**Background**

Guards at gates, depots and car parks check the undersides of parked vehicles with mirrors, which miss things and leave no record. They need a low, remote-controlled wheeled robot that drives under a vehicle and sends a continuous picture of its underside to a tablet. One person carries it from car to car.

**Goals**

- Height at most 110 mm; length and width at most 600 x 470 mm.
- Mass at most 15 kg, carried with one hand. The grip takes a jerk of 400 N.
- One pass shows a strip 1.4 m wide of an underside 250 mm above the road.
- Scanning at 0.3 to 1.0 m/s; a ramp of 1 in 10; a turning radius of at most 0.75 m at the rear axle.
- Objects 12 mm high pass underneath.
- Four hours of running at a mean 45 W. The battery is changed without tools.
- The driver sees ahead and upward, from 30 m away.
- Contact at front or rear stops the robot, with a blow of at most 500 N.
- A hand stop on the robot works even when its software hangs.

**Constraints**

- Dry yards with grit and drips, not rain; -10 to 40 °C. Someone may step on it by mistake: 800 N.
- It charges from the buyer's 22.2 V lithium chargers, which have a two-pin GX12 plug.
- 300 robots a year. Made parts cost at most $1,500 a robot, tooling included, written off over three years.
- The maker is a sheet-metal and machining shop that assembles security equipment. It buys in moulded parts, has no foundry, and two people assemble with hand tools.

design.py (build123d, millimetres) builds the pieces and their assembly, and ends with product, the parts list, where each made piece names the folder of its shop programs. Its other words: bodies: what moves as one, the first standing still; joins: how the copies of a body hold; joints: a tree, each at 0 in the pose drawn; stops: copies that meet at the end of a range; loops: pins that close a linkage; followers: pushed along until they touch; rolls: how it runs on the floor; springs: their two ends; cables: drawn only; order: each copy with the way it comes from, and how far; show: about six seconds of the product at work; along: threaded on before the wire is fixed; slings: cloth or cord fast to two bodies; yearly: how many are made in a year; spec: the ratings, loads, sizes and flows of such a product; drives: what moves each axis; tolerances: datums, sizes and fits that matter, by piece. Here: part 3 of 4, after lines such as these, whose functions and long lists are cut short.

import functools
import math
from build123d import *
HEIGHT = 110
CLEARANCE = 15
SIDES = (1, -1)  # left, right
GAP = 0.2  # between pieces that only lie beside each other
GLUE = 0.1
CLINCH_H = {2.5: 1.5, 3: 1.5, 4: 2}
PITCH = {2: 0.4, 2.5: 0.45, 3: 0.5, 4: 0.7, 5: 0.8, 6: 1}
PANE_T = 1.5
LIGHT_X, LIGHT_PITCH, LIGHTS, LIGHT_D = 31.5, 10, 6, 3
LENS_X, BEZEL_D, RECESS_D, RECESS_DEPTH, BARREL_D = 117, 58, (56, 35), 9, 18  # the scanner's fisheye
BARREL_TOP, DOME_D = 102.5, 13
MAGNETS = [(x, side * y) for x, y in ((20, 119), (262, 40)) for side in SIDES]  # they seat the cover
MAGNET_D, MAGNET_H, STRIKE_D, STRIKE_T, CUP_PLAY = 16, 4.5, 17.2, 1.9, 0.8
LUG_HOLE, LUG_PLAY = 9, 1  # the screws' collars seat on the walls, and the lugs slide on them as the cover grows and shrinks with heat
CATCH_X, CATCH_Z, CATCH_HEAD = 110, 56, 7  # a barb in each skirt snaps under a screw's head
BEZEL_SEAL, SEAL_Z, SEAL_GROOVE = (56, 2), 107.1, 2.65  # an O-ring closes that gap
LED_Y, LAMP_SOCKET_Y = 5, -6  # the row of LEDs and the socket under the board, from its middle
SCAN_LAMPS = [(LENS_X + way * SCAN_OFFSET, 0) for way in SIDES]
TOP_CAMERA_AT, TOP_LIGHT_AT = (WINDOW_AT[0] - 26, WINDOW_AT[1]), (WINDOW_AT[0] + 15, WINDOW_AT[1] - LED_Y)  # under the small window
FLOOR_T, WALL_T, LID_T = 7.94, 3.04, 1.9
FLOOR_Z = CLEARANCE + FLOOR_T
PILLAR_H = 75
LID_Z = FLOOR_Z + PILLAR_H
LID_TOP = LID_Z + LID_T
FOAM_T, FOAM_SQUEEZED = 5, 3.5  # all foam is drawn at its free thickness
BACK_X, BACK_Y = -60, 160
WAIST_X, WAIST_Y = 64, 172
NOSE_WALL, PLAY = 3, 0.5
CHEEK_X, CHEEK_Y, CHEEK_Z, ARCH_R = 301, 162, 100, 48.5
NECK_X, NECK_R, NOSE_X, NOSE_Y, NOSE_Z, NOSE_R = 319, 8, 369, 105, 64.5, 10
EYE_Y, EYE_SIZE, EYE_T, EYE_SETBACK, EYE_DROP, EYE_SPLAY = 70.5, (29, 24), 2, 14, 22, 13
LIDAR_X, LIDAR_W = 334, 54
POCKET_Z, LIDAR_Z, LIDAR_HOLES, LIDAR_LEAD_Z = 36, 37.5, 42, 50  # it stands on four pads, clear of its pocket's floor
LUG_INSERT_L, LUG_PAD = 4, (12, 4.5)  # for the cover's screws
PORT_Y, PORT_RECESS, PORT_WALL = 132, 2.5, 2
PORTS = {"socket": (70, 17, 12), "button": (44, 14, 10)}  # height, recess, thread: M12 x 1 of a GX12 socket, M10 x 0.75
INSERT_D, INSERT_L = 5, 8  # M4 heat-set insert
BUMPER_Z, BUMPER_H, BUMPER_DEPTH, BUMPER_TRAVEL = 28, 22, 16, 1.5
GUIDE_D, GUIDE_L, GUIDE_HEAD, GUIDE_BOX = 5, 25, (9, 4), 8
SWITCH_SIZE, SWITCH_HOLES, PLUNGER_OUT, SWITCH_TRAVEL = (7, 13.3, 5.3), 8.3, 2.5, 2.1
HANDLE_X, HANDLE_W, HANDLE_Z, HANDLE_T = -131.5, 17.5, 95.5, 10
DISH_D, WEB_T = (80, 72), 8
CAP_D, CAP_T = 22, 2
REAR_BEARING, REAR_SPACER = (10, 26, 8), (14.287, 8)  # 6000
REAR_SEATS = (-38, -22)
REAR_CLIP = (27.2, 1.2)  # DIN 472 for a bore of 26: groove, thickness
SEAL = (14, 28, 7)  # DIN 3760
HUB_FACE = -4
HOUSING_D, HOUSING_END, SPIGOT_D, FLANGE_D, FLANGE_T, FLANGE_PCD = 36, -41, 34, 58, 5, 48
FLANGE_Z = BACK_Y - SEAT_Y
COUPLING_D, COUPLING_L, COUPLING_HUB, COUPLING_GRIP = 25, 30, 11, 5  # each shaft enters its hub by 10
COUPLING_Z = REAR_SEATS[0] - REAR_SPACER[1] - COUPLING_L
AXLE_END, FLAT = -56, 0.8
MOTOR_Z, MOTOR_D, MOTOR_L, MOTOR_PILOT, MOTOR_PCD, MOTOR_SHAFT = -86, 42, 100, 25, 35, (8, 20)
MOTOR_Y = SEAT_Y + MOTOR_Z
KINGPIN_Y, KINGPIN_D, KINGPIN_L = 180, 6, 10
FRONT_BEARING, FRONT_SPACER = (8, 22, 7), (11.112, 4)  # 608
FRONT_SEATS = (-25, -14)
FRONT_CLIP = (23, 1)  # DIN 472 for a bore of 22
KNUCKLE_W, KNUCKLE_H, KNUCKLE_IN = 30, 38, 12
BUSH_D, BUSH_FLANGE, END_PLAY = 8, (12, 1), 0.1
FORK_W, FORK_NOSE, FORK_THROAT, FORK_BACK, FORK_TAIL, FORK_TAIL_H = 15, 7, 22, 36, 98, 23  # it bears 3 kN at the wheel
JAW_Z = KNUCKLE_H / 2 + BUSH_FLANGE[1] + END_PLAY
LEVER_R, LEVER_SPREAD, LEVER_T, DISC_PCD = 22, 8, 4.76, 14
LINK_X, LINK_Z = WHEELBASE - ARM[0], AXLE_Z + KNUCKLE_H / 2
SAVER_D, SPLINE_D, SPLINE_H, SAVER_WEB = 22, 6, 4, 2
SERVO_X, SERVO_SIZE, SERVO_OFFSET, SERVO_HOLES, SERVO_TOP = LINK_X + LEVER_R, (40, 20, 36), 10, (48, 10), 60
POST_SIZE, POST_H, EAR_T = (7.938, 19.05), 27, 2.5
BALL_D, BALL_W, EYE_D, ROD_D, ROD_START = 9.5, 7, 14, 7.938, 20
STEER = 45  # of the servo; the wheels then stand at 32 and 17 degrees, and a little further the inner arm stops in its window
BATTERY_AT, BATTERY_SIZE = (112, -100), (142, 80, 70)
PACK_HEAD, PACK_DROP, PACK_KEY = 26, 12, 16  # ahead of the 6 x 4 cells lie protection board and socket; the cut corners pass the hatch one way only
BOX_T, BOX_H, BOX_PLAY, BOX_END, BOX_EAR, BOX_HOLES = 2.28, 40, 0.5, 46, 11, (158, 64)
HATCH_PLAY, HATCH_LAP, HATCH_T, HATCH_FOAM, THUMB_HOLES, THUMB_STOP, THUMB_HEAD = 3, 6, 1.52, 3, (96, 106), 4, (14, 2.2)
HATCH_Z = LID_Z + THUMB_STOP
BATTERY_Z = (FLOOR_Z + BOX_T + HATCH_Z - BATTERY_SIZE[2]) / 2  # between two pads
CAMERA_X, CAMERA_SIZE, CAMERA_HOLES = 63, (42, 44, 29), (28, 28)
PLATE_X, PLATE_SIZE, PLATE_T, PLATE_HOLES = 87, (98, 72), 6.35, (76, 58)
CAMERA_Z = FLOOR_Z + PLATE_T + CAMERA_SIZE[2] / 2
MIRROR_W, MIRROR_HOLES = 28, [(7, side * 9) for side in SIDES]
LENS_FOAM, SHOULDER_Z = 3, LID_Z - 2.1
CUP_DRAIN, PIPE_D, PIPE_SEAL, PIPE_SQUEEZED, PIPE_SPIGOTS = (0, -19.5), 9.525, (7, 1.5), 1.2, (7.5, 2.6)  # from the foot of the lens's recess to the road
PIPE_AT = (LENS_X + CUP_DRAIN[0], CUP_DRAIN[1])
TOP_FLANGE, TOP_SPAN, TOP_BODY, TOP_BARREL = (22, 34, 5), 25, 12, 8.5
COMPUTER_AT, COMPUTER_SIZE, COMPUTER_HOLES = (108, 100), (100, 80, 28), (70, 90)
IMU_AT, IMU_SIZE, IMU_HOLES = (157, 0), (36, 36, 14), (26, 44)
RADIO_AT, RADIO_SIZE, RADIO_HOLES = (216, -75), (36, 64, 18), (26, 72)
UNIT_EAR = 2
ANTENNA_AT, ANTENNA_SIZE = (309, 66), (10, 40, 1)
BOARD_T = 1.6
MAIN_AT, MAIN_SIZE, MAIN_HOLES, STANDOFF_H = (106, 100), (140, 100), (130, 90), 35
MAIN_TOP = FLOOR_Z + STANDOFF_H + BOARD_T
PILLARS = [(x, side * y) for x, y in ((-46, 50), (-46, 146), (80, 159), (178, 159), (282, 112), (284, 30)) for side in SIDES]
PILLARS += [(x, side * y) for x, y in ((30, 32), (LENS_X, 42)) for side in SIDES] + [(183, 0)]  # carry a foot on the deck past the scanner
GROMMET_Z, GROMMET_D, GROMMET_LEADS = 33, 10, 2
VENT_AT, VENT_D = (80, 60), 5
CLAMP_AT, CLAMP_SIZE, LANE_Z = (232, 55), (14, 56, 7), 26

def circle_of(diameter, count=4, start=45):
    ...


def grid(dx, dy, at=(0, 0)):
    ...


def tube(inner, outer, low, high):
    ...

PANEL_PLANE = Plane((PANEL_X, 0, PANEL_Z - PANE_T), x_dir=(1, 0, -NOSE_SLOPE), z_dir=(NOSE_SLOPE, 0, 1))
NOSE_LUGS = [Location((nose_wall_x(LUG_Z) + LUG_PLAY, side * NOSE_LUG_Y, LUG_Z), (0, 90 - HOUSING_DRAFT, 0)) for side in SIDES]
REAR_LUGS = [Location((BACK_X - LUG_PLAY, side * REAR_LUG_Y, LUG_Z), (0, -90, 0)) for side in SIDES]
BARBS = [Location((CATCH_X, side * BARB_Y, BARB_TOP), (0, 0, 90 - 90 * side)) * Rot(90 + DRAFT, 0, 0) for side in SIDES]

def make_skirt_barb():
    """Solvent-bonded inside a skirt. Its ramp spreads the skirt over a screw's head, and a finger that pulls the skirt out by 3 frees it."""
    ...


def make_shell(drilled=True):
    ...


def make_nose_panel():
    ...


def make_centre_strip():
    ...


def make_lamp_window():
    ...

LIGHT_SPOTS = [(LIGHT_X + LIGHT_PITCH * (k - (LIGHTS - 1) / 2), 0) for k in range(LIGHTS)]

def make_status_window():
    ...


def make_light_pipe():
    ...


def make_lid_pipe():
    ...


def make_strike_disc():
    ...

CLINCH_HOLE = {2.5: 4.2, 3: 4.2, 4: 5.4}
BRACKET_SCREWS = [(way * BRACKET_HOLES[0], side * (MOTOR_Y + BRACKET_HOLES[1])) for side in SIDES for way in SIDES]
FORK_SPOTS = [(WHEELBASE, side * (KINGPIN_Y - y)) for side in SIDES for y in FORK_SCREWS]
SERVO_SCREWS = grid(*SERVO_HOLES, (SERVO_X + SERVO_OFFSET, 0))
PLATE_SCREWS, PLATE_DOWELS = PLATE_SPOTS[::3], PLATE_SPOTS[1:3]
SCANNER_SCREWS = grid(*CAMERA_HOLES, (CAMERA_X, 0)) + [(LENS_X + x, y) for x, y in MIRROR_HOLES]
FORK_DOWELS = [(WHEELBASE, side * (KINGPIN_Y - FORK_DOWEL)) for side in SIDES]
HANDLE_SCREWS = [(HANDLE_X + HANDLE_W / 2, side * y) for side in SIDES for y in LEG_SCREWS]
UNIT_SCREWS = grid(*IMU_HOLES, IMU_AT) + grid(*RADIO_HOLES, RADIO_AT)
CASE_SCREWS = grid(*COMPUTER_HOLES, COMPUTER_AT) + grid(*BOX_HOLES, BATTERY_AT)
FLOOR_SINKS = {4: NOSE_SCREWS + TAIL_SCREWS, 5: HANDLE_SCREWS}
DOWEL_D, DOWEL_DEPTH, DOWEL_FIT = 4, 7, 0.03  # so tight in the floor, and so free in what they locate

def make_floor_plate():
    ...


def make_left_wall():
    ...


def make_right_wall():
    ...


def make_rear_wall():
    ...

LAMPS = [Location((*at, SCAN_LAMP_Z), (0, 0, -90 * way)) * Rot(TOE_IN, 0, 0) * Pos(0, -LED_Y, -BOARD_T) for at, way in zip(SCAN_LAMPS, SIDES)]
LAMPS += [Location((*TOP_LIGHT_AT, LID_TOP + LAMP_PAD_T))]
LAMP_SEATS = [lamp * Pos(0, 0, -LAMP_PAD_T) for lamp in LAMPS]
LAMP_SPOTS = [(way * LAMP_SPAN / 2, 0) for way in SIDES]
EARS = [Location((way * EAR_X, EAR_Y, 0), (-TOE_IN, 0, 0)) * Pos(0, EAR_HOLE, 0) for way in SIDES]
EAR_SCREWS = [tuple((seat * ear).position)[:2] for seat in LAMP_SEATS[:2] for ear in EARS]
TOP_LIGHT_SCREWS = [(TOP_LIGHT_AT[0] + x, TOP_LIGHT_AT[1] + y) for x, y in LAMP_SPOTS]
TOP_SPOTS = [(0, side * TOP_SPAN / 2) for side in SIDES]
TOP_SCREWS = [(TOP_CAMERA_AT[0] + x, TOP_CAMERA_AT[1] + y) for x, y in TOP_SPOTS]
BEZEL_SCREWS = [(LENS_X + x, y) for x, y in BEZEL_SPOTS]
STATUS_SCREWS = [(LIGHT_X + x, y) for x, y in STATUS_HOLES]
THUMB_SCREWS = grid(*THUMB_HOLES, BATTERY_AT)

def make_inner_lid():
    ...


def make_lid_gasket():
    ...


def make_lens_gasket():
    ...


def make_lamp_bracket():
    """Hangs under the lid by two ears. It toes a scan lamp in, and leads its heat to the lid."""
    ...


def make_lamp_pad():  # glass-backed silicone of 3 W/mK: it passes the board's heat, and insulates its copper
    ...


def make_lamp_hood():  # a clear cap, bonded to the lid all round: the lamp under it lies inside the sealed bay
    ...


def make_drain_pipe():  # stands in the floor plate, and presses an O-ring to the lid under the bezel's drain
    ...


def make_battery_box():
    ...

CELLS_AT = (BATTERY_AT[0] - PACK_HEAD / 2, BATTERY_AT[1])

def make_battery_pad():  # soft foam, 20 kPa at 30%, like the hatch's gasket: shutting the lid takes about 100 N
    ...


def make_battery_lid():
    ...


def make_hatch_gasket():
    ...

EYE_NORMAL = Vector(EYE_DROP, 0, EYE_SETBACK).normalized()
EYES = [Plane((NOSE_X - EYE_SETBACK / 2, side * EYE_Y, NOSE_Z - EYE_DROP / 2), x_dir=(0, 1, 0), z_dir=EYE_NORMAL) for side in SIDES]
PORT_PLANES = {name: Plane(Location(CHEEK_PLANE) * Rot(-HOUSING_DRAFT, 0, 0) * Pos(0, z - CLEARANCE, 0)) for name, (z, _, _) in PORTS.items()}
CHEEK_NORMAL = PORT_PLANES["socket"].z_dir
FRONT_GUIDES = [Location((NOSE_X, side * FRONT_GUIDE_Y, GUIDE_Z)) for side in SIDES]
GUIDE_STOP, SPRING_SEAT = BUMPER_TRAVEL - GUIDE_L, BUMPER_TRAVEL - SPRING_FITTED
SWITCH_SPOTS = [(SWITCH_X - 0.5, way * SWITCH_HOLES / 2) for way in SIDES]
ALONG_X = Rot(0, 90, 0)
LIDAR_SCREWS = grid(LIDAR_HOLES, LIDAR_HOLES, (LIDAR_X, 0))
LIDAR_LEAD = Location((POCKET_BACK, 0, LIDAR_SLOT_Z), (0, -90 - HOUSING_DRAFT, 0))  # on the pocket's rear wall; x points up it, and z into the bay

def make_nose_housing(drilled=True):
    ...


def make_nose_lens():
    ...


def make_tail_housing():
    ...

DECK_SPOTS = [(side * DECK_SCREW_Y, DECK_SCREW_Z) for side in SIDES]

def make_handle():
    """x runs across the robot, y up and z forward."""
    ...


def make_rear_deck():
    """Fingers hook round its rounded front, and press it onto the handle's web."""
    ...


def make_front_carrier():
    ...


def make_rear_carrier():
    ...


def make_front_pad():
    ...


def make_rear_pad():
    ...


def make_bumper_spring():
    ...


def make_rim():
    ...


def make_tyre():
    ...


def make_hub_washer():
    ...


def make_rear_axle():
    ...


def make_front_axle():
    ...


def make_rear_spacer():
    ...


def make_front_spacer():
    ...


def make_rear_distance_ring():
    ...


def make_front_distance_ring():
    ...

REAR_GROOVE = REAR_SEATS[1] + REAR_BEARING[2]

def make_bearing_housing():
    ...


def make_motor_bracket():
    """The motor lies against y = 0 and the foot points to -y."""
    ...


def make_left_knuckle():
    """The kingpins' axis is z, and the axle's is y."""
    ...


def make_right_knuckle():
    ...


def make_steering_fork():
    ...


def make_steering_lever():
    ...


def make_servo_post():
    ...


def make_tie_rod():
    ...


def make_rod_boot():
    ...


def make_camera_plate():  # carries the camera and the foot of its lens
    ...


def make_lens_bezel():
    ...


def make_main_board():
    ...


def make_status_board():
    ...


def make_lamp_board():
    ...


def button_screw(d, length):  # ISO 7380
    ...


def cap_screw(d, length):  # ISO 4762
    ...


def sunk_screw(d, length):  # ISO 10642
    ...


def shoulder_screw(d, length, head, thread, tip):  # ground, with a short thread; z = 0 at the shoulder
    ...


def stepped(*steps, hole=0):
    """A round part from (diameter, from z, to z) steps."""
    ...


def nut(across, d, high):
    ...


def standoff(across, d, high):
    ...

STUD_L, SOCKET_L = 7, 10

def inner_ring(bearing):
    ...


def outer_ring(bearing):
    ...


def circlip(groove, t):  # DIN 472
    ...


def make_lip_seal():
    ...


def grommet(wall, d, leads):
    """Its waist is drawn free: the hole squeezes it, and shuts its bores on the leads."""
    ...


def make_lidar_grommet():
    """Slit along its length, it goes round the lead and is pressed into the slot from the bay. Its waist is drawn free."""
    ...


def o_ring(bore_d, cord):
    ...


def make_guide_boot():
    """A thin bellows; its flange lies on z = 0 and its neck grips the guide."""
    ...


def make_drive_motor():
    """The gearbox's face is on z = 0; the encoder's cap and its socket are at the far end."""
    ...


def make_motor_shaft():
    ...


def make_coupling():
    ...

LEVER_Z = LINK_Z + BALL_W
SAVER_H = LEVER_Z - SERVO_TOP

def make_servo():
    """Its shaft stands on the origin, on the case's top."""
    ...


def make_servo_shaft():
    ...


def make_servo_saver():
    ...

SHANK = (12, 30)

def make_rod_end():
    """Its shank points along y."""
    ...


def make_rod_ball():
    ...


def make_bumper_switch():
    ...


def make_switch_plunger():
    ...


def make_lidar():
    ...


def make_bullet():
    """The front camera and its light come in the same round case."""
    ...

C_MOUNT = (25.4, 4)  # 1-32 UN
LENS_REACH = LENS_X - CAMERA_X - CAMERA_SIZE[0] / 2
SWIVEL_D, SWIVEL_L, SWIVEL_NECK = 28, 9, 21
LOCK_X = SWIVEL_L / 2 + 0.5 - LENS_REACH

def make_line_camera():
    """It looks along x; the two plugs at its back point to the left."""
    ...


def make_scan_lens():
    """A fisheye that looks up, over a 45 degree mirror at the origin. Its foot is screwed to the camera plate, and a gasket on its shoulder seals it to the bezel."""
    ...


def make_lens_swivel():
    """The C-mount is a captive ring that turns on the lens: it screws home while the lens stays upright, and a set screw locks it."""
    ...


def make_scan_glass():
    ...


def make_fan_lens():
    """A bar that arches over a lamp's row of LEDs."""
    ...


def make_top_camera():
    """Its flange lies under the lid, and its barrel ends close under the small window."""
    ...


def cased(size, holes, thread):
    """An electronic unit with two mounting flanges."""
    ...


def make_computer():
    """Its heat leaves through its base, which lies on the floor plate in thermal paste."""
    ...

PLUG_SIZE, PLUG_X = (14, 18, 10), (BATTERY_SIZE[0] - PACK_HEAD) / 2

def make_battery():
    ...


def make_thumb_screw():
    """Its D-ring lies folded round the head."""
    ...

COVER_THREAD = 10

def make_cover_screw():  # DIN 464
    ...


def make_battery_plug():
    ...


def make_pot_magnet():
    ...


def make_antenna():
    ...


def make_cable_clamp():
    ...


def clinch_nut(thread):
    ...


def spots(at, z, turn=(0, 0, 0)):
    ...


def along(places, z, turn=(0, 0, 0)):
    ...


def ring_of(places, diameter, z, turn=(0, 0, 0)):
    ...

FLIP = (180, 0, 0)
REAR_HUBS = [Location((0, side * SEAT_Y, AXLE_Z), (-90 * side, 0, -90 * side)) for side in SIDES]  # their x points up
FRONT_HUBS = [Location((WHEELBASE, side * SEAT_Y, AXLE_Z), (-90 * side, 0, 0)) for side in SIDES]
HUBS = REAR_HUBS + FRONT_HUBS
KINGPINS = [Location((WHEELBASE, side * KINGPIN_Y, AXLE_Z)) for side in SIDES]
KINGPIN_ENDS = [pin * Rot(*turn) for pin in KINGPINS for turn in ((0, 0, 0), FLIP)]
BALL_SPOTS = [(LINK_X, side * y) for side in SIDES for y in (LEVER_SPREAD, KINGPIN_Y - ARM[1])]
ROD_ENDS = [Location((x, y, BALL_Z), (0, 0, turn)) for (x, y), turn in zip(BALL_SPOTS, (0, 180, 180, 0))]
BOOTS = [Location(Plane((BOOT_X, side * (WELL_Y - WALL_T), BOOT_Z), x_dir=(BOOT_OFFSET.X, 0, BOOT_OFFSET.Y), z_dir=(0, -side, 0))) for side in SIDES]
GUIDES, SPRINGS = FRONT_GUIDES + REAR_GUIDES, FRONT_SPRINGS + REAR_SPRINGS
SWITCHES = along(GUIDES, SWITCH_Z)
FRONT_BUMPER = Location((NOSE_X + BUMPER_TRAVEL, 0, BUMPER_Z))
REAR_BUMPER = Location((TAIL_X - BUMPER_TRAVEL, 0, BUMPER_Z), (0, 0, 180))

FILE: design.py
ON_HANDLE = Location(Plane.YZ.offset(HANDLE_X))
ON_CHEEK = {name: Location(plane.offset(-PORT_RECESS)) for name, plane in PORT_PLANES.items()}
PLUG_Z = BATTERY_Z + BATTERY_SIZE[2] - PACK_DROP
PANE_Z = HEIGHT - PANE_T
STATUS_Z = LID_Z - CLINCH_H[2.5] - BOARD_T  # the status board hangs on its nuts, under the lid
HOODS = [*spots(SCAN_LAMPS, LID_TOP + GLUE, (0, 0, 90)), Location((*TOP_LIGHT_AT, LID_TOP + GLUE))]
BRACKET_NUTS = [seat * spot for seat in LAMP_SEATS[:2] for spot in (*spots(LAMP_SPOTS, 0), *EARS)]
CATCHES = [Location((CATCH_X, side * WAIST_Y, CATCH_Z), (-90 * side, 0, 0)) for side in SIDES]
SCAN_LENS = Location((LENS_X, 0, CAMERA_Z))

if __name__ == "__main__":
    rim, tyre, hub_washer, rear_axle, front_axle = make_rim(), make_tyre(), make_hub_washer(), make_rear_axle(), make_front_axle()
    housing, bracket, motor, shaft, coupling = make_bearing_housing(), make_motor_bracket(), make_drive_motor(), make_motor_shaft(), make_coupling()
    fork, rod_end, ball, tie_rod, post = make_steering_fork(), make_rod_end(), make_rod_ball(), make_tie_rod(), make_servo_post()
    switch, plunger, spring, lamp, magnet = make_bumper_switch(), make_switch_plunger(), make_bumper_spring(), make_lamp_board(), make_pot_magnet()
    assembly = Compound(children=[
        Location((0, 0, CLEARANCE)) * make_floor_plate(),  # Floor plate-1
        Location((0, 0, CLEARANCE)) * make_left_wall(),  # Left wall-1
        Location((0, 0, CLEARANCE)) * make_right_wall(),  # Right wall-1
        Location(Plane.YZ.shift_origin((0, 0, FLOOR_Z)).offset(BACK_X)) * make_rear_wall(),  # Rear wall-1
        Location((BACK_X, 0, GROMMET_Z)) * ALONG_X * grommet(WALL_T, 2, [(0, side * GROMMET_LEADS) for side in SIDES]),  # Grommet-1

        Location((BACK_X + WALL_T, *VENT_AT)) * ALONG_X * stepped((VENT_D + 8, 0, 0.4)),  # Vent-1
        *[place * clinch_nut(4) for place in ring_of(REAR_HUBS, FLANGE_PCD, FLANGE_Z - WALL_T, FLIP)
          + along(CATCHES, -WALL_T, FLIP) + along(REAR_LUGS, -LUG_PLAY - WALL_T, FLIP)],  # Clinch nut M4
        *[place * cap_screw(4, 6) for place in CATCHES],  # Catch screw
        *[place * housing for place in REAR_HUBS],  # Bearing housing
        *[place * button_screw(4, 10) for place in ring_of(REAR_HUBS, FLANGE_PCD, FLANGE_Z + FLANGE_T)],  # Housing screw
        *[hub * Pos(0, 0, z) * outer_ring(REAR_BEARING) for hub in REAR_HUBS for z in REAR_SEATS],  # Rear bearing outer ring
        *[hub * Pos(0, 0, z) * inner_ring(REAR_BEARING) for hub in REAR_HUBS for z in REAR_SEATS],  # Rear bearing inner ring
        *[hub * Pos(0, 0, z - REAR_SPACER[1]) * make_rear_spacer() for hub in REAR_HUBS for z in REAR_SEATS],  # Rear spacer
        *[place * make_rear_distance_ring() for place in along(REAR_HUBS, REAR_SEATS[1] - REAR_SPACER[1])],  # Rear distance ring
        *[place * circlip(*REAR_CLIP) for place in along(REAR_HUBS, REAR_GROOVE + 0.05)],  # Rear circlip
        *[place * make_lip_seal() for place in along(REAR_HUBS, HUB_FACE - SEAL[2])],  # Lip seal
        *[place * rear_axle for place in REAR_HUBS],  # Rear axle
        *[place * coupling for place in along(REAR_HUBS, COUPLING_Z)],  # Coupling
        *[hub * Pos(x + 8, 0, COUPLING_Z + z) * ALONG_X * stepped((4, -8, 0)) for hub in REAR_HUBS
          for x, z in ((REAR_BEARING[0] / 2 - FLAT, COUPLING_L - COUPLING_GRIP), (MOTOR_SHAFT[0] / 2 - 1, COUPLING_GRIP))],  # Set screw
        *[place * motor for place in along(REAR_HUBS, MOTOR_Z)],  # Drive motor
        *[place * shaft for place in along(REAR_HUBS, MOTOR_Z)],  # Motor shaft
        *[Location((0, side * MOTOR_Y, FLOOR_Z), (0, 0, 90 + 90 * side)) * bracket for side in SIDES],  # Motor bracket
        *[place * button_screw(4, 10) for place in ring_of(REAR_HUBS, MOTOR_PCD, MOTOR_Z + WALL_T)],  # Motor screw
        *[place * button_screw(4, 10) for place in spots(BRACKET_SCREWS, FLOOR_Z + WALL_T)],  # Bracket screw
        *[pin * Rot(0, 0, 90 * side) * Rot(90, 0, 0) * fork for pin, side in zip(KINGPINS, SIDES)],  # Steering fork
        *[place * cap_screw(5, 30) for place in spots(FORK_SPOTS, FLOOR_Z + FORK_TAIL_H)],  # Fork screw
        *[place * stepped((DOWEL_D, 0, 20)) for place in spots(FORK_DOWELS, FLOOR_Z - DOWEL_DEPTH)],  # Fork dowel
        *[place * stepped((BUSH_FLANGE[0], -BUSH_FLANGE[1], 0), (BUSH_D + 0.04, 0, 7), hole=KINGPIN_D + 0.02) for place in along(KINGPIN_ENDS, JAW_Z)],  # Kingpin bush
        *[place * shoulder_screw(KINGPIN_D, KINGPIN_L, (10, 4.5), 5, 7) for place in along(KINGPIN_ENDS, KNUCKLE_H / 2)],  # Kingpin
        KINGPINS[0] * make_left_knuckle(),  # Left knuckle-1
        KINGPINS[1] * make_right_knuckle(),  # Right knuckle-1
        *[hub * Pos(0, 0, z) * outer_ring(FRONT_BEARING) for hub in FRONT_HUBS for z in FRONT_SEATS],  # Front bearing outer ring
        *[hub * Pos(0, 0, z) * inner_ring(FRONT_BEARING) for hub in FRONT_HUBS for z in FRONT_SEATS],  # Front bearing inner ring
        *[place * make_front_spacer() for place in along(FRONT_HUBS, FRONT_SEATS[1] - FRONT_SPACER[1])],  # Front spacer
        *[place * make_front_distance_ring() for place in along(FRONT_HUBS, FRONT_SEATS[1] - FRONT_SPACER[1])],  # Front distance ring
        *[place * circlip(*FRONT_CLIP) for place in along(FRONT_HUBS, FRONT_SEATS[1] + FRONT_BEARING[2] + 0.05)],  # Front circlip
        *[place * front_axle for place in FRONT_HUBS],  # Front axle
        *[place * tube(5.3, 10, 0, 1) for place in along(FRONT_HUBS, FRONT_SEATS[0], FLIP)],  # Axle washer
        *[place * button_screw(5, 8) for place in along(FRONT_HUBS, FRONT_SEATS[0] - 1, FLIP)],  # Axle screw
        *[place * rim for place in HUBS],  # Rim
        *[place * tyre for place in HUBS],  # Tyre
        *[place * hub_washer for place in along(HUBS, WEB_T - CAP_T)],  # Hub washer
        *[place * button_screw(6, 10) for place in along(HUBS, WEB_T)],  # Wheel screw
        *[Location((SERVO_X + SERVO_OFFSET + way * (SERVO_HOLES[0] + GAP) / 2, 0, FLOOR_Z)) * post for way in SIDES],  # Servo post
        Location((SERVO_X, 0, SERVO_TOP)) * make_servo(),  # Steering servo-1
        Location((SERVO_X, 0, SERVO_TOP)) * make_servo_shaft(),  # Servo shaft-1
        *[place * cap_screw(3, 35) for place in spots(SERVO_SCREWS, FLOOR_Z + POST_H + EAR_T)],  # Servo screw
        Location((SERVO_X, 0, SERVO_TOP)) * make_servo_saver(),  # Servo saver-1
        Location((SERVO_X, 0, SERVO_TOP + SPLINE_H + SAVER_WEB)) * button_screw(3, 8),  # Saver screw-1
        Location((SERVO_X, 0, LEVER_Z)) * make_steering_lever(),  # Steering lever-1
        *[place * button_screw(3, 10) for place in ring_of([Pos(SERVO_X, 0, 0)], DISC_PCD, LEVER_Z + LEVER_T)],  # Lever screw
        *[place * button_screw(4, 20) for place in spots(BALL_SPOTS[::2], LEVER_Z + LEVER_T)],  # Lever bolt
        *[place * nut(7, 4, 5) for place in spots(BALL_SPOTS[::2], LINK_Z, FLIP)],  # Lever nut
        *[place * rod_end for place in ROD_ENDS],  # Rod end
        *[place * ball for place in ROD_ENDS],  # Rod end ball
        *[place * Pos(0, ROD_START - 2, 0) * Rot(-90, 0, 0) * nut(7, 4, 2) for place in ROD_ENDS],  # Rod nut
        *[place * Pos(0, ROD_START, 0) * Rot(-90, 0, 0) * tie_rod for place in ROD_ENDS[::2]],  # Tie rod
        *[place * button_screw(4, 12) for place in spots(BALL_SPOTS[1::2], LINK_Z + BALL_W)],  # Ball screw
        *[place * make_rod_boot() for place in BOOTS],  # Rod boot
        Location((PLATE_X, 0, FLOOR_Z)) * make_camera_plate(),  # Camera plate-1
        Location((CAMERA_X, 0, CAMERA_Z)) * make_line_camera(),  # Line camera-1
        SCAN_LENS * make_scan_lens(),  # Scan lens-1
        SCAN_LENS * make_lens_swivel(),  # Lens swivel-1
        SCAN_LENS * Pos(LOCK_X, 0, SWIVEL_NECK / 2 + 4) * stepped((3, -4, 0)),  # Swivel screw-1
        Location((LENS_X, 0, BARREL_TOP - 0.5)) * make_scan_glass(),  # Scan glass-1
        *[place * sunk_screw(3, 12) for place in spots(SCANNER_SCREWS, FLOOR_Z, FLIP)],  # Camera screw
        *[place * button_screw(4, 14) for place in spots(PLATE_SCREWS, FLOOR_Z + PLATE_T)],  # Plate screw
        *[place * stepped((DOWEL_D, 0, 12)) for place in spots(PLATE_DOWELS, FLOOR_Z - DOWEL_DEPTH)],  # Plate dowel
        Location((*PIPE_AT, FLOOR_Z)) * make_drain_pipe(),  # Drain pipe-1
        Location((*PIPE_AT, LID_Z - PIPE_SQUEEZED / 2)) * o_ring(*PIPE_SEAL),  # Drain seal-1
        Location((*IMU_AT, FLOOR_Z)) * cased(IMU_SIZE, IMU_HOLES, 3),  # Inertial unit-1
        Location((*RADIO_AT, FLOOR_Z)) * cased(RADIO_SIZE, RADIO_HOLES, 3),  # Radio-1
        *[place * button_screw(3, 8) for place in spots(UNIT_SCREWS, FLOOR_Z + UNIT_EAR)],  # Unit screw
        Location((*COMPUTER_AT, FLOOR_Z)) * make_computer(),  # Computer-1
        *[place * button_screw(4, 8) for place in spots(CASE_SCREWS[:4], FLOOR_Z + UNIT_EAR) + spots(CASE_SCREWS[4:], FLOOR_Z + BOX_T)],  # Case screw
        *[place * standoff(5.5, 3, STANDOFF_H) for place in spots(grid(*MAIN_HOLES, MAIN_AT), FLOOR_Z)],  # Board standoff
        Location((*MAIN_AT, MAIN_TOP - BOARD_T)) * make_main_board(),  # Main board-1
        *[place * button_screw(3, 6) for place in spots(grid(*MAIN_HOLES, MAIN_AT), MAIN_TOP)],  # Board screw
        Location((*CLAMP_AT, FLOOR_Z)) * make_cable_clamp(),  # Cable clamp-1
        Location((*BATTERY_AT, FLOOR_Z)) * make_battery_box(),  # Battery box-1
        *[Location((*CELLS_AT, z)) * make_battery_pad() for z in (FLOOR_Z + BOX_T, HATCH_Z - FOAM_T)],  # Battery pad
        Location((*BATTERY_AT, BATTERY_Z)) * make_battery(),  # Battery-1
        Location((BATTERY_AT[0] + PLUG_X, BATTERY_AT[1], PLUG_Z)) * make_battery_plug(),  # Battery plug-1
        Location() * make_nose_housing(),  # Nose housing-1
        Location() * make_tail_housing(),  # Tail housing-1
        *[place * tube(4, INSERT_D, -INSERT_L, 0) for place in spots(FLOOR_SINKS[4], FLOOR_Z, FLIP)],  # Insert
        *[place * sunk_screw(4, 16) for place in spots(FLOOR_SINKS[4], CLEARANCE, FLIP)],  # Floor screw
        Location((LIDAR_X, 0, LIDAR_Z)) * make_lidar(),  # Lidar-1
        *[place * button_screw(2.5, 10) for place in spots(LIDAR_SCREWS, POCKET_Z - NOSE_WALL, FLIP)],  # Lidar screw
        LIDAR_LEAD * make_lidar_grommet(),  # Lidar grommet-1
        *[place * tube(4, INSERT_D, -LUG_INSERT_L, 0) for place in along(NOSE_LUGS, -LUG_PLAY)],  # Cover insert
        Location(EYES[0].offset(-EYE_T - GAP)) * make_bullet(),  # Front camera-1
        Location(EYES[1].offset(-EYE_T - GAP)) * make_bullet(),  # Fill light-1
        *[Location(eye.offset(-EYE_T)) * make_nose_lens() for eye in EYES],  # Nose lens
        ON_CHEEK["socket"] * stepped((15, 0, 1.5), (PORTS["socket"][2], -10, 0), (9, -15, -10)),  # Charge socket-1
        ON_CHEEK["socket"] * Location((0, 0, -PORT_WALL - 2.5), (0, 0, 90)) * nut(15, PORTS["socket"][2], 2.5),  # Socket nut-1
        ON_CHEEK["button"] * stepped((12, 0, 1), (7, 1, 1.5), (PORTS["button"][2], -11, 0), (7, -15, -11)),  # Power button-1
        ON_CHEEK["button"] * Pos(0, 0, -PORT_WALL - 2.5) * nut(13, PORTS["button"][2], 2.5),  # Button nut-1
        *[Location((ANTENNA_AT[0], side * ANTENNA_AT[1], CHEEK_Z - NOSE_WALL)) * make_antenna() for side in SIDES],  # Antenna
        FRONT_BUMPER * make_front_carrier(),  # Front carrier-1
        FRONT_BUMPER * make_front_pad(),  # Front pad-1
        REAR_BUMPER * make_rear_carrier(),  # Rear carrier-1
        REAR_BUMPER * make_rear_pad(),  # Rear pad-1
        *[place * Pos(BUMPER_TRAVEL, 0, 0) * Rot(0, -90, 0) * shoulder_screw(GUIDE_D, GUIDE_L, GUIDE_HEAD, 4, 6) for place in GUIDES],  # Bumper guide
        *[place * Pos(-NOSE_WALL - GAP, 0, 0) * Rot(0, -90, 0) * make_guide_boot() for place in FRONT_GUIDES],  # Guide boot
        *[place * Pos(SPRING_SEAT, 0, 0) * ALONG_X * spring for place in SPRINGS],  # Bumper spring
        *[place * switch for place in SWITCHES],  # Bumper switch
        *[place * plunger for place in SWITCHES],  # Switch plunger
        *[place * spot * stepped((4.2, 0, 1.8), (2.2, -13, 0)) for place in SWITCHES for spot in spots(SWITCH_SPOTS, -SWITCH_SIZE[2] / 2, FLIP)],  # Switch screw
        ON_HANDLE * make_handle(),  # Handle-1
        ON_HANDLE * make_rear_deck(),  # Rear deck-1
        *[ON_HANDLE * place * tube(4, INSERT_D, -INSERT_L, 0) for place in spots(DECK_SPOTS, HANDLE_W, FLIP)],  # Deck insert
        *[ON_HANDLE * place * button_screw(4, 25) for place in spots(DECK_SPOTS, 0, FLIP)],  # Deck screw
        *[place * sunk_screw(5, 20) for place in spots(HANDLE_SCREWS, CLEARANCE, FLIP)],  # Handle screw
        *[place * standoff(7, 4, PILLAR_H) for place in spots(PILLARS, FLOOR_Z)],  # Pillar
        Location((0, 0, LID_Z - FOAM_T)) * make_lid_gasket(),  # Lid gasket-1
        Location((0, 0, LID_Z)) * make_inner_lid(),  # Inner lid-1
        *[place * button_screw(4, 8) for place in spots(PILLARS, LID_TOP)],  # Lid screw
        *[place * tube(3, CLINCH_HOLE[3], 0, THUMB_STOP) for place in spots(THUMB_SCREWS, LID_Z)],  # Hatch standoff
        *[place * clinch_nut(3) for place in spots(MAGNETS, LID_Z, FLIP)],  # Clinch nut M3
        *[place * clinch_nut(2.5) for place in spots(TOP_LIGHT_SCREWS + STATUS_SCREWS, LID_Z, FLIP) + along(BRACKET_NUTS, -WALL_T, FLIP)],  # Lamp nut
        *[place * magnet for place in spots(MAGNETS, LID_TOP)],  # Pot magnet
        *[place * sunk_screw(3, 8) for place in spots(MAGNETS, LID_TOP + MAGNET_H - 0.5)],  # Magnet screw
        Location((LENS_X, 0, LID_TOP)) * make_lens_bezel(),  # Lens bezel-1
        *[place * button_screw(3, 6) for place in spots(BEZEL_SCREWS, LID_Z, FLIP)],  # Bezel screw
        Location((LENS_X, 0, SEAL_Z)) * o_ring(*BEZEL_SEAL),  # Bezel seal-1
        Location((LENS_X, 0, SHOULDER_Z)) * make_lens_gasket(),  # Lens gasket-1
        Location((*TOP_CAMERA_AT, LID_Z)) * make_top_camera(),  # Top camera-1
        *[place * button_screw(2.5, 6) for place in spots(TOP_SCREWS, LID_TOP)],  # Top camera screw
        *[place * make_lamp_bracket() for place in LAMP_SEATS[:2]],  # Lamp bracket
        *[place * make_lamp_pad() for place in LAMP_SEATS],  # Lamp pad
        *[place * lamp for place in LAMPS],  # Lamp board
        *[place * Pos(0, LED_Y, BOARD_T) * make_fan_lens() for place in LAMPS[:2]],  # Fan lens
        *[place * spot * button_screw(2.5, 8) for place in LAMPS[:2] for spot in spots(LAMP_SPOTS, BOARD_T)],  # Scan lamp screw
        *[place * button_screw(2.5, 8) for place in spots(EAR_SCREWS, LID_TOP)],  # Ear screw
        *[LAMPS[2] * spot * button_screw(2.5, 6) for spot in spots(LAMP_SPOTS, BOARD_T)],  # Lamp screw
        *[place * make_lamp_hood() for place in HOODS],  # Lamp hood
        Location((LIGHT_X, 0, STATUS_Z)) * make_status_board(),  # Status board-1
        *[place * button_screw(2.5, 5) for place in spots(STATUS_SCREWS, STATUS_Z, FLIP)],  # Status screw
        *[place * make_lid_pipe() for place in spots(LIGHT_SPOTS, LID_TOP)],  # Lid pipe
        Location((*BATTERY_AT, HATCH_Z)) * make_battery_lid(),  # Battery lid-1
        Location((*BATTERY_AT, HATCH_Z - HATCH_FOAM)) * make_hatch_gasket(),  # Hatch gasket-1
        *[place * make_thumb_screw() for place in spots(THUMB_SCREWS, HATCH_Z + HATCH_T)],  # Thumb screw
        Location() * make_shell(),  # Shell-1
        *[place * make_strike_disc() for place in spots(MAGNETS, LID_TOP + MAGNET_H)],  # Strike disc
        *[place * make_skirt_barb() for place in BARBS],  # Skirt barb
        Location(PANEL_PLANE) * make_nose_panel(),  # Nose panel-1
        Location((0, 0, PANE_Z)) * make_centre_strip(),  # Centre strip-1
        Location((0, 0, PANE_Z)) * make_status_window(),  # Status window-1
        Location((0, 0, PANE_Z)) * make_lamp_window(),  # Lamp window-1
        *[place * make_light_pipe() for place in spots(LIGHT_SPOTS, HEIGHT)],  # Light pipe
        *[place * make_cover_screw() for place in along(NOSE_LUGS + REAR_LUGS, -LUG_PLAY)],  # Cover screw
    ])


# The product

def made(name, material, finish):
    return name, {"folder": name.lower().replace(" ", "_"), "material": material, "finish": finish}


def thread(male, d, start, end, pitch=None):
    return {"male": male, "d": d, "pitch": pitch or PITCH[d], "from": list(start), "to": list(end)}


def tapped(d, at, mouth, bottom):
    return [thread(False, d, (x, y, mouth), (x, y, bottom)) for x, y in at]


def stud(d, start, end, pitch=None):
    return [thread(True, d, (0, 0, start), (0, 0, end), pitch)]


def unit(name, material, finish, grams, threads=(), **more):
    return {"bought": name, "material": material, "finish": finish, "grams": grams, **({"threads": list(threads)} if threads else {}), **more}


SHEET, BAR, STAINLESS = "aluminium 5052-H32", "aluminium 6061-T6", "stainless steel 303"
BLACK_COAT, BLACK_PLASTIC = "#1b1b1c paint", "#1b1b1c plastic"
GEARMOTOR = "DC gear motor 42 mm, 24 V 40 W, 12:1, 280 rpm, with 500-line quadrature encoder"
SERVO = "steering servo 40 x 20, 7.4 V 18 W, steel gears 280:1, 4.4 N m, with position feedback and 25T spline"
FISHEYE = "180 degree fisheye lens, sealed, with 45 degree folding mirror, foot and swivel C-mount"
ROD_END = "rod end M4, male, with ball"
SWITCH = "sealed microswitch 30 V 1 A, normally closed, 0.75 N, trips at 0.8 of 2.1 mm travel"
pieces = dict([
    made("Shell", "ABS", "#b9bcc0 paint"),
    made("Nose panel", "PC", "#252526 plastic"),
    made("Centre strip", "PC", "#69696a plastic"),  # lightly smoked, like the lamp window, over the black lid: it passes 70% of the lamps' light
    made("Status window", "PC", "#606061 plastic"),
    made("Lamp window", "PC", "#69696a plastic"),
    made("Skirt barb", "ABS", BLACK_PLASTIC),
    made("Strike disc", "steel DC01", "zinc steel"),
    *(made(name, SHEET, BLACK_COAT) for name in ("Floor plate", "Left wall", "Right wall", "Rear wall", "Inner lid")),
    made("Rear deck", "PC-ABS", "#39393a plastic"),
    *(made(name, "steel DC01", "zinc steel") for name in ("Battery box", "Battery lid", "Motor bracket")),
    *(made(name, SHEET, "aluminium") for name in ("Camera plate", "Lamp bracket")),
    made("Lamp pad", "silicone", "grey rubber"),
    made("Lamp hood", "PC", "clear"),
    *(made(name, "foam", "black foam") for name in ("Lid gasket", "Hatch gasket", "Lens gasket", "Battery pad")),
    *(made(name, "PC-ABS", BLACK_PLASTIC) for name in ("Nose housing", "Tail housing")),
    made("Nose lens", "acrylic", "clear"),
    *(made(name, BAR, BLACK_COAT) for name in ("Handle", "Front carrier", "Rear carrier", "Hub washer", "Bearing housing", "Left knuckle",
                                               "Right knuckle", "Steering fork", "Lens bezel")),
    *(made(name, "rubber EPDM", "black rubber") for name in ("Front pad", "Rear pad", "Rod boot")),
    made("Bumper spring", "stainless steel 304", "stainless steel"),
    made("Rim", BAR, "aluminium"),
    made("Tyre", "rubber NR", "black rubber"),
    *(made(name, STAINLESS, "stainless steel") for name in ("Rear axle", "Front axle", "Rear spacer", "Front spacer", "Tie rod")),
    made("Steering lever", "stainless steel 304", "stainless steel"),
    *(made(name, BAR, "aluminium") for name in ("Servo post", "Rear distance ring", "Front distance ring", "Drain pipe")),
    *(made(name, "FR4", "green") for name in ("Main board", "Status board", "Lamp board")),
]) | {name: {"bought": size} for name, size in {
    "Housing screw": "ISO7380 M4x10", "Motor screw": "ISO7380 M4x10", "Bracket screw": "ISO7380 M4x10", "Set screw": "ISO4026 M4x8",
    "Fork screw": "ISO4762 M5x30", "Fork dowel": "ISO2338 4x20", "Axle washer": "ISO7089 M5", "Axle screw": "ISO7380 M5x8", "Wheel screw": "ISO7380 M6x10",
    "Servo screw": "ISO4762 M3x35", "Lever screw": "ISO7380 M3x10", "Rod nut": "ISO4035 M4", "Ball screw": "ISO7380 M4x12",
    "Saver screw": "ISO7380 M3x8", "Lever bolt": "ISO7380 M4x20", "Lever nut": "ISO10511 M4", "Swivel screw": "ISO4026 M3x4",
    "Camera screw": "ISO10642 M3x12", "Plate screw": "ISO7380 M4x14", "Plate dowel": "ISO2338 4x12", "Unit screw": "ISO7380 M3x8", "Case screw": "ISO7380 M4x8",
    "Board screw": "ISO7380 M3x6", "Insert": "INSERT M4x8", "Floor screw": "ISO10642 M4x16", "Lidar screw": "ISO7380 M2.5x10", "Switch screw": "TAPPING 2.2x13",
    "Deck screw": "ISO7380 M4x25", "Deck insert": "INSERT M4x8",
    "Handle screw": "ISO10642 M5x20", "Lid screw": "ISO7380 M4x8", "Clinch nut M4": "CLINCH M4", "Clinch nut M3": "CLINCH M3",
    "Lamp nut": "CLINCH M2.5", "Hatch standoff": "STANDOFF M3x4", "Magnet screw": "ISO10642 M3x8", "Lamp screw": "ISO7380 M2.5x6",
    "Status screw": "ISO7380 M2.5x5", "Top camera screw": "ISO7380 M2.5x6", "Bezel screw": "ISO7380 M3x6", "Scan lamp screw": "ISO7380 M2.5x8",
    "Ear screw": "ISO7380 M2.5x8", "Catch screw": "ISO4762 M4x6", "Cover insert": "INSERT M4x4", "Bezel seal": "ORING 56x2", "Drain seal": "ORING 7x1.5",
    "Rear bearing outer ring": "BEARING 6000", "Rear bearing inner ring": "BEARING 6000", "Front bearing outer ring": "BEARING 608", "Front bearing inner ring": "BEARING 608",
}.items()} | {
    "Grommet": unit("split sealing grommet 10, for two leads of 2", "rubber EPDM", "black rubber", 1),
    "Lidar grommet": unit("split oval sealing grommet 40 x 10, for one lead of 3", "rubber EPDM", "black rubber", 3),
    "Vent": unit("adhesive membrane vent 13, IP67", "PET", "white plastic", 0.1),
    "Guide boot": unit("push-rod bellows 5 x 10, 0.2 N/mm", "rubber EPDM", "black rubber", 0.2),
    "Rear circlip": unit("circlip DIN 472 26 x 1.2", "stainless spring steel 301", "stainless steel", 1.5, flexible=True),
    "Front circlip": unit("circlip DIN 472 22 x 1", "stainless spring steel 301", "stainless steel", 1, flexible=True),
    "Lip seal": unit("radial shaft seal DIN 3760 14 x 28 x 7", "rubber NBR", "black rubber", 4),
    "Coupling": unit("Oldham coupling 25 x 30, bores 8 and 10, 3 N m", "aluminium", "aluminium", 32,
                     [thread(False, 4, (COUPLING_D / 2, 0, z), (MOTOR_SHAFT[0] / 2, 0, z)) for z in (COUPLING_GRIP, COUPLING_L - COUPLING_GRIP)]),
    "Drive motor": unit(GEARMOTOR, "steel", "zinc steel", 690, tapped(4, circle_of(MOTOR_PCD), 0, -9)),
    "Motor shaft": unit(GEARMOTOR, "steel", "steel", 12),
    "Kingpin bush": unit("flanged plain bush 6 x 8 x 8", "acetal (POM)", "dark grey plastic", 0.3),
    "Kingpin": unit("shoulder screw 6 x 10, M5", "stainless steel 304", "stainless steel", 6, stud(5, 0, -7)),
    "Steering servo": unit(SERVO, "aluminium", BLACK_COAT, 76),
    "Servo shaft": unit(SERVO, "steel", "steel", 2.2, tapped(3, [(0, 0)], SPLINE_H, SPLINE_H - 8)),
    "Servo saver": unit("servo saver 25T, gives way at 3 N m and centres itself again", "aluminium", "aluminium", 18, tapped(3, circle_of(DISC_PCD), SAVER_H, SAVER_H - 7)),

    "Rod end": unit(ROD_END, "stainless steel 304", "stainless steel", 6, [thread(True, 4, (0, SHANK[0], 0), (0, SHANK[1], 0))]),
    "Rod end ball": unit(ROD_END, "stainless steel 420", "stainless steel", 2),
    "Line camera": unit("line-scan camera 2048 pixels, GigE, C-mount, 12 V 4 W", "aluminium", "dark grey paint", 110,
                        [*tapped(3, grid(*CAMERA_HOLES), -CAMERA_SIZE[2] / 2, 7 - CAMERA_SIZE[2] / 2),
                         thread(False, C_MOUNT[0], (CAMERA_SIZE[0] / 2, 0, 0), (CAMERA_SIZE[0] / 2 - C_MOUNT[1] - 2, 0, 0), 25.4 / 32)]),
    "Scan lens": unit(FISHEYE, "aluminium", "#4a4a4c plastic", 172, tapped(3, MIRROR_HOLES, -CAMERA_SIZE[2] / 2, 7 - CAMERA_SIZE[2] / 2)),
    "Lens swivel": unit(FISHEYE, "aluminium", BLACK_COAT, 7, [thread(True, C_MOUNT[0], (-LENS_REACH, 0, 0), (-LENS_REACH - C_MOUNT[1], 0, 0), 25.4 / 32),
                                                             *tapped(3, [(LOCK_X, 0)], SWIVEL_D / 2, SWIVEL_NECK / 2)]),
    "Scan glass": unit(FISHEYE, "glass", "clear", 1.5),
    "Fan lens": unit("linear LED lens 30 x 7, batwing 160 x 60 degrees", "acrylic", "clear", 0.7),
    "Top camera": unit("USB camera with sealed wide-angle lens 18 mm, 5 V 1 W", "aluminium", "#4a4a4c plastic", 22, tapped(2.5, TOP_SPOTS, 0, -TOP_FLANGE[2])),
    "Front camera": unit("USB bullet camera 20 mm, wide angle, 5 V 1 W", "aluminium", "#77787a plastic", 16),
    "Fill light": unit("LED spot 20 mm, 12 V 2 W", "aluminium", "#77787a plastic", 14),
    "Lidar": unit("single-plane lidar 54 mm, sealed, with fixed USB lead, 5 V 2 W", "PC", "black plastic", 130, tapped(2.5, grid(LIDAR_HOLES, LIDAR_HOLES), 0, 7)),
    "Inertial unit": unit("inertial unit, 9 axes, damped, 5 V 0.3 W", "aluminium", BLACK_COAT, 40),
    "Radio": unit("Wi-Fi bridge 5.8 GHz, 12 V 3 W", "aluminium", "aluminium", 75),
    "Antenna": unit("flat adhesive antenna 5.8 GHz", "PET", "black plastic", 1),
    "Computer": unit("embedded computer, cooled through its base, 12 V 15 W", "aluminium", "dark grey paint", 560),
    "Battery": unit("lithium battery pack 6S4P 22.2 V 10 Ah, with protection board, thermistor, XT30 socket and lifting strap", "PVC", "blue plastic", 1300),
    "Battery plug": unit("XT30 plug, right angle, 15 A", "PA6", "yellow plastic", 3),
    "Charge socket": unit("aviation socket GX12, 2 pins, 5 A, potted and gasketed", "brass", "black plastic", 8, stud(12, 0, -10, 1)),
    "Socket nut": unit("panel nut M12 x 1", "brass", "chrome", 2, [thread(False, 12, (0, 0, 0), (0, 0, 2.5), 1)]),
    "Power button": unit("sealed push button 10 mm, one make and one break contact, 36 V 2 A", "aluminium", "black plastic", 5, stud(10, 0, -11, 0.75)),
    "Button nut": unit("panel nut M10 x 0.75", "brass", "chrome", 1.5, [thread(False, 10, (0, 0, 0), (0, 0, 2.5), 0.75)]),
    "Bumper guide": unit("shoulder screw 5 x 25, M4", "stainless steel 304", "stainless steel", 6, stud(4, 0, -6)),
    "Bumper switch": unit(SWITCH, "PBT-GF30", "black plastic", 0.7),
    "Switch plunger": unit(SWITCH, "acetal (POM)", "red plastic", 0.1),
    "Board standoff": unit("hexagon standoff M3 x 35, male-female", "brass", "brass", 7, stud(3, 0, -STUD_L) + tapped(3, [(0, 0)], STANDOFF_H, STANDOFF_H - SOCKET_L)),
    "Pillar": unit("hexagon standoff M4 x 75, male-female", "stainless steel 303", "stainless steel", 24,
                   stud(4, 0, -STUD_L) + tapped(4, [(0, 0)], PILLAR_H, PILLAR_H - SOCKET_L)),
    "Pot magnet": unit("ferrite pot magnet 16 x 4.5, countersunk, 14 N", "steel", "chrome", 4.5),
    "Thumb screw": unit("thumb screw M3 x 6 with folding D-ring", "stainless steel 303", "stainless steel", 2.5, stud(3, 0, -6)),
    "Cover screw": unit(f"knurled thumb screw DIN 464 M4 x {COVER_THREAD}", "stainless steel 303", "stainless steel", 8, stud(4, 0, -COVER_THREAD)),
    "Lid pipe": unit("panel light pipe 3, flanged, 3.7 long", "PC", "clear", 0.05),
    "Cable clamp": unit("adhesive flat cable clamp 50 mm", "PA6", "grey plastic", 3),
    "Light pipe": unit("light pipe 3 x 6.5", "PC", "#5a9bff plastic", 0.1),
}
pieces["Rim"]["inside"] = BLACK_COAT
pieces["Wheel screw"]["finish"] = pieces["Catch screw"]["finish"] = "stainless steel"


def of(name, first, count=1):
    return [f"{name}-{k}" for k in range(first, first + count)]


def set_of(n, **counts):
    """The copies that belong to the n-th of several like groups, which has so many of each."""
    return [copy for name, count in counts.items() for copy in of(name.replace("_", " "), (n - 1) * count + 1, count)]


def put(copies, way=(0, 0, 1), travel=30, **more):
    return {"put": [copies] if isinstance(copies, str) else copies, "from": list(way), "travel": travel, **more}


def group(name, steps, way=(0, 0, 1), travel=100, path=None):
    return [{"group": name, "steps": steps}, {"put": [f"@{name}"], "path": path} if path else put(f"@{name}", way, travel)]


def first(*copies):
    return {"put": list(copies)}


BELOW = (0, 0, -1)
NAMES = {1: "left", 2: "right"}
KNUCKLES = {1: "Left knuckle-1", 2: "Right knuckle-1"}
WALLS = {1: "Left wall-1", 2: "Right wall-1"}
BUMPERS = {1: "Front", 2: "Rear"}
LID_NUTS = of("Clinch nut M3", 1, len(MAGNETS)) + of("Lamp nut", 1, 4) + of("Hatch standoff", 1, 4)
WALL_NUTS = {n: set_of(n, Clinch_nut_M4=4) + of("Clinch nut M4", 8 + n) for n in WALLS}
LUG_NUTS = of("Clinch nut M4", 11, 2)
STRIKES = of("Strike disc", 1, len(MAGNETS))


def bearing(kind, k):
    return [f"{kind} bearing outer ring-{k}", f"{kind} bearing inner ring-{k}"]


def drive_steps(n, side):
    out, inward = (0, side, 0), (0, -side, 0)
    hub = [first(f"Bearing housing-{n}"), put(bearing("Rear", 2 * n - 1), out, 40), put([f"Rear spacer-{2 * n}", f"Rear distance ring-{n}"], out, 35),
           put(bearing("Rear", 2 * n), out, 25), put(f"Rear circlip-{n}", out, 15), put(f"Lip seal-{n}", out, 10), put(f"Rear axle-{n}", out, 60),
           put(f"Rear spacer-{2 * n - 1}", inward, 25), put(f"Coupling-{n}", inward, 20), put(f"Set screw-{2 * n - 1}")]
    motor = [first(f"Drive motor-{n}", f"Motor shaft-{n}"), put(f"Motor bracket-{n}", out), put(set_of(n, Motor_screw=4), out, 15)]
    return [*group(f"{NAMES[n]} hub", hub, out, 60), put(set_of(n, Housing_screw=4), out),
            *group(f"{NAMES[n]} motor", motor, path=[[0, -side * 12, 0], [42, 0, 0], [0, 0, 90]]), put(set_of(n, Bracket_screw=2)), put(f"Set screw-{2 * n}")]


def knuckle_steps(n, side):
    out, inward = (0, side, 0), (0, -side, 0)
    knuckle = [first(KNUCKLES[n]), put(bearing("Front", 2 * n - 1), out, 25), put([f"Front spacer-{n}", f"Front distance ring-{n}"], out, 20),
               put(bearing("Front", 2 * n), out, 15), put(f"Front circlip-{n}", out, 10), put(f"Front axle-{n}", out),
               put(f"Axle washer-{n}", inward, 10), put(f"Axle screw-{n}", inward, 15)]
    fork = [first(f"Steering fork-{n}"), put(f"Kingpin bush-{2 * n - 1}", BELOW, 10), put(f"Kingpin bush-{2 * n}", travel=10),
            put(f"@{NAMES[n]} knuckle", out, 35), put(f"Kingpin-{2 * n - 1}"), put(f"Kingpin-{2 * n}", BELOW)]
    return [{"group": f"{NAMES[n]} knuckle", "steps": knuckle}, *group(f"{NAMES[n]} fork", fork, out, 90), put(f"Fork dowel-{n}"), put(set_of(n, Fork_screw=2))]


def rod_steps(n, side):
    steps = [first(f"Tie rod-{n}"), put(f"Rod boot-{n}", (0, side, 0), 75)]
    for k, way in ((2 * n - 1, -side), (2 * n, side)):
        steps += [put(f"Rod nut-{k}", (0, way, 0), 10), put([f"Rod end-{k}", f"Rod end ball-{k}"], (0, way, 0), 20)]
    return [*group(f"{NAMES[n]} tie rod", steps, path=[[0, 0, 2], [15.5, 0, 0], [0, -side * 40, 0], [0, 0, 60]]), put(f"Ball screw-{n}")]


def bumper_steps(n, way):
    out, inward = (way, 0, 0), (-way, 0, 0)
    steps = [put(set_of(n, Bumper_spring=2), out, 15), put(f"{BUMPERS[n]} carrier-1", out, 15), put(set_of(n, Bumper_guide=2), inward, 35),
             put(f"{BUMPERS[n]} pad-1", out, 15)]
    for k in (2 * n - 1, 2 * n):
        steps += [put([f"Bumper switch-{k}", f"Switch plunger-{k}"], BELOW, 20), put(set_of(k, Switch_screw=2), BELOW, 20)]
    return steps


def lamp_steps(n, way):
    normal, nuts = Plane(LAMPS[n - 1]).z_dir, of("Lamp nut", 4 * n + 1, 4)
    steps = [first(f"Lamp bracket-{n}"), put(nuts[:2], -normal, 10), put(nuts[2:], BELOW, 10), put(f"Lamp pad-{n}", normal, 10), put(f"Lamp board-{n}", normal, 10),
             put(set_of(n, Scan_lamp_screw=2), normal, 15), put(f"Fan lens-{n}", normal, 10)]
    return [*group(f"scan lamp {n}", steps, BELOW, 20), put(set_of(n, Ear_screw=2))]


def wheel_steps(n, side):
    out = (0, side, 0)
    return [*group(f"wheel {n}", [first(f"Rim-{n}"), put(f"Tyre-{n}", (0, -side, 0), 40)], out, 50), put(f"Hub washer-{n}", out, 15), put(f"Wheel screw-{n}", out)]


def each(steps, sides=SIDES):
    return [step for n, side in enumerate(sides, 1) for step in steps(n, side)]


order = [
    first("Floor plate-1"), put("Left wall-1", (0, 1, 0)), put("Right wall-1", (0, -1, 0)), put("Rear wall-1", (-1, 0, 0), 20),
    put(WALL_NUTS[1], (0, -1, 0), 10), put(WALL_NUTS[2], (0, 1, 0), 10), put(["Grommet-1", "Vent-1", *LUG_NUTS], (1, 0, 0), 10),
    put("Catch screw-1", (0, 1, 0), 15), put("Catch screw-2", (0, -1, 0), 15),
    *each(drive_steps), *each(knuckle_steps),
    put(["Inertial unit-1", "Radio-1", "Cable clamp-1"], travel=80), put(of("Unit screw", 1, 8)),
    put(of("Servo post", 1, 2)), put(["Steering servo-1", "Servo shaft-1"], travel=50), put(of("Servo screw", 1, 4), travel=45),
    *each(rod_steps),
    put("Servo saver-1"), put("Saver screw-1"), put("Steering lever-1"), put(of("Lever screw", 1, 4) + of("Lever bolt", 1, 2)),
    {"put": of("Lever nut", 1, 2), "path": [[0, 0, -10], [-30, 0, 0], [0, 0, 60]]},
    put(of("Plate dowel", 1, 2)),
    *group("scanner", [first("Line camera-1"), put(["Scan lens-1", "Lens swivel-1", "Scan glass-1"], (1, 0, 0), 10), put("Camera plate-1", BELOW),
                       put(of("Camera screw", 1, len(SCANNER_SCREWS)), BELOW), put("Swivel screw-1", travel=10)]),
    put(of("Plate screw", 1, 2)), put("Lens gasket-1"), put("Drain pipe-1", travel=90), put("Drain seal-1", travel=10),
    put(["Computer-1", "Battery box-1"], travel=80), put(of("Case screw", 1, 8)), put("Battery pad-1", travel=80),
    put(of("Board standoff", 1, 4)), put("Main board-1"), put(of("Board screw", 1, 4)), put(of("Pillar", 1, len(PILLARS))),
    *group("nose", [
        first("Nose housing-1"), put(of("Insert", 1, 4) + of("Guide boot", 1, 2), BELOW, 20), *bumper_steps(1, 1),
        {"put": ["Lidar-1"], "path": [[0, 0, NOSE_Z - LIDAR_Z + 1], [70, 0, 0]]}, put(of("Lidar screw", 1, 4), BELOW), put("Lidar grommet-1", (-1, 0, 0), 15),
        put(of("Cover insert", 1, 2), Plane(NOSE_LUGS[0]).z_dir, 10),
        put(["Front camera-1", "Fill light-1"], EYE_NORMAL, 40), put(of("Nose lens", 1, 2), EYE_NORMAL, 20),
        put(["Charge socket-1", "Power button-1"], CHEEK_NORMAL), put(["Socket nut-1", "Button nut-1"], -CHEEK_NORMAL, 15), put(of("Antenna", 1, 2), BELOW, 10)]),
    *group("tail", [first("Tail housing-1"), put(of("Insert", 5, 4), BELOW, 20), *bumper_steps(2, -1)]),
    put(of("Floor screw", 1, 8), BELOW),
    {"group": "deck", "steps": [first("Rear deck-1"), put(of("Deck insert", 1, 2), (-1, 0, 0), 15)]},
    *group("handle", [first("Handle-1"), put("@deck", (1, 0, 0)), put(of("Deck screw", 1, 2), (-1, 0, 0))], travel=40), put(of("Handle screw", 1, 4), BELOW),
    *group("lid", [
        first("Inner lid-1"), put(LID_NUTS, BELOW, 10), put(of("Pot magnet", 1, len(MAGNETS))), put(of("Magnet screw", 1, len(MAGNETS))),
        put("Lens bezel-1"), put(of("Bezel screw", 1, 3), BELOW), put("Top camera-1", BELOW), put(of("Top camera screw", 1, 2)),
        put("Bezel seal-1", travel=10), *each(lamp_steps), put("Lamp pad-3"), put("Lamp board-3"), put(of("Lamp screw", 1, 2)),
        put("Status board-1", BELOW), put(of("Status screw", 1, 2), BELOW), put(of("Lamp hood", 1, 3) + of("Lid pipe", 1, LIGHTS)),
        put("Lid gasket-1", BELOW)], travel=30),
    put(of("Lid screw", 1, len(PILLARS))),
    *each(wheel_steps, SIDES * 2),
    put("Battery-1", travel=80), put("Battery plug-1"),
    *group("battery lid", [first("Battery lid-1"), put(["Battery pad-2", "Hatch gasket-1"], BELOW)], travel=20), put(of("Thumb screw", 1, 4)),
    *group("cover", [
        first("Shell-1"), put(STRIKES, BELOW, 10), put("Skirt barb-1", (0, -1, 0), 10), put("Skirt barb-2", (0, 1, 0), 10),
        put(["Nose panel-1", "Centre strip-1", "Lamp window-1"]), put("Status window-1"),
        put(of("Light pipe", 1, LIGHTS))], travel=80),
    put(of("Cover screw", 1, 2), Plane(NOSE_LUGS[0]).z_dir, 12), put(of("Cover screw", 3, 2), (-1, 0, 0), 12),
]

bodies = {"chassis": [], "steering lever": ["Servo shaft-1", "Servo saver-1", "Saver screw-1", "Steering lever-1", "Rod end ball-1", "Rod end ball-3",
                                            *set_of(1, Lever_screw=4, Lever_bolt=2, Lever_nut=2)]}
joints = [{"name": "steering", "type": "hinge", "on": "chassis", "moves": "steering lever", "at": [SERVO_X, 0, LINK_Z], "axis": [0, 0, 1], "range": [-STEER, STEER]}]
loops, stops, springs, followers, slings = [], [], [], [], []
# The walls sit on tabs, and are TIG welded to the floor and to each other; panes, pads and tyres are bonded, and the nose's camera and light sit in silicone that peels.
# The bearings' outer rings slide into H7 seats, between a shoulder and a circlip; their inner rings are tight on the axles, which are ground to k5.
# Every screw of wheels, drives, steering and bumper guides goes in with threadlocker, and the guides are greased
# A lamp's heat passes through vias, pad and bracket into the lid, on which the bracket's ears lie in thermal paste: at 4.6 W the LEDs run 25 K over the lid.
# Sealant closes the nose's seam, the forks' slots and the floor's threads, and beds the housings, the drain's foot and all that covers a hole in the lid
joins = [[a, b, "weld"] for a, b in (("Left wall-1", "Floor plate-1"), ("Right wall-1", "Floor plate-1"), ("Rear wall-1", "Floor plate-1"),
                                     ("Rear wall-1", "Left wall-1"), ("Rear wall-1", "Right wall-1"))]
for host, how, copies in (
        ("Floor plate-1", "press", of("Fork dowel", 1, 2) + of("Plate dowel", 1, 2)),
        ("Floor plate-1", "glue", ["Cable clamp-1", "Drain pipe-1"]),
        ("Rear wall-1", "press", LUG_NUTS),
        ("Rear wall-1", "glue", ["Vent-1"]),
        ("Servo shaft-1", "press", ["Servo saver-1"]),  # on the spline
        ("Inner lid-1", "press", LID_NUTS),
        ("Inner lid-1", "glue", ["Lid gasket-1", *of("Lamp hood", 1, 3), *of("Lid pipe", 1, LIGHTS)]),
        *((f"Lamp bracket-{n}", "press", of("Lamp nut", 4 * n + 1, 4)) for n in (1, 2)),
        ("Scan lens-1", "glue", ["Lens gasket-1"]),
        ("Nose housing-1", "press", of("Insert", 1, 4) + of("Cover insert", 1, 2)),  # knurled, and melted in with a hot tip
        ("Tail housing-1", "press", of("Insert", 5, 4)),  # likewise
        ("Rear deck-1", "press", of("Deck insert", 1, 2)),  # likewise
        ("Nose housing-1", "glue", [*of("Nose lens", 1, 2), *of("Antenna", 1, 2), *of("Guide boot", 1, 2), "Front camera-1", "Fill light-1"]),
        ("Shell-1", "glue", ["Nose panel-1", "Centre strip-1", "Status window-1", "Lamp window-1", *STRIKES, *of("Skirt barb", 1, 2)]),
        ("Status window-1", "glue", of("Light pipe", 1, LIGHTS)),
        ("Battery box-1", "glue", ["Battery pad-1"]),
        ("Battery lid-1", "glue", ["Battery pad-2", "Hatch gasket-1"]),
        ("Battery-1", "press", ["Battery plug-1"])):  # its contacts' springs hold it, and a hand pulls it out
    joins += [[copy, host, how] for copy in copies]
joins += [[f"Fan lens-{k}", f"Lamp board-{k}", "glue"] for k in (1, 2)]
joins += [[f"Tyre-{k}", f"Rim-{k}", "glue"] for k in range(1, 5)]
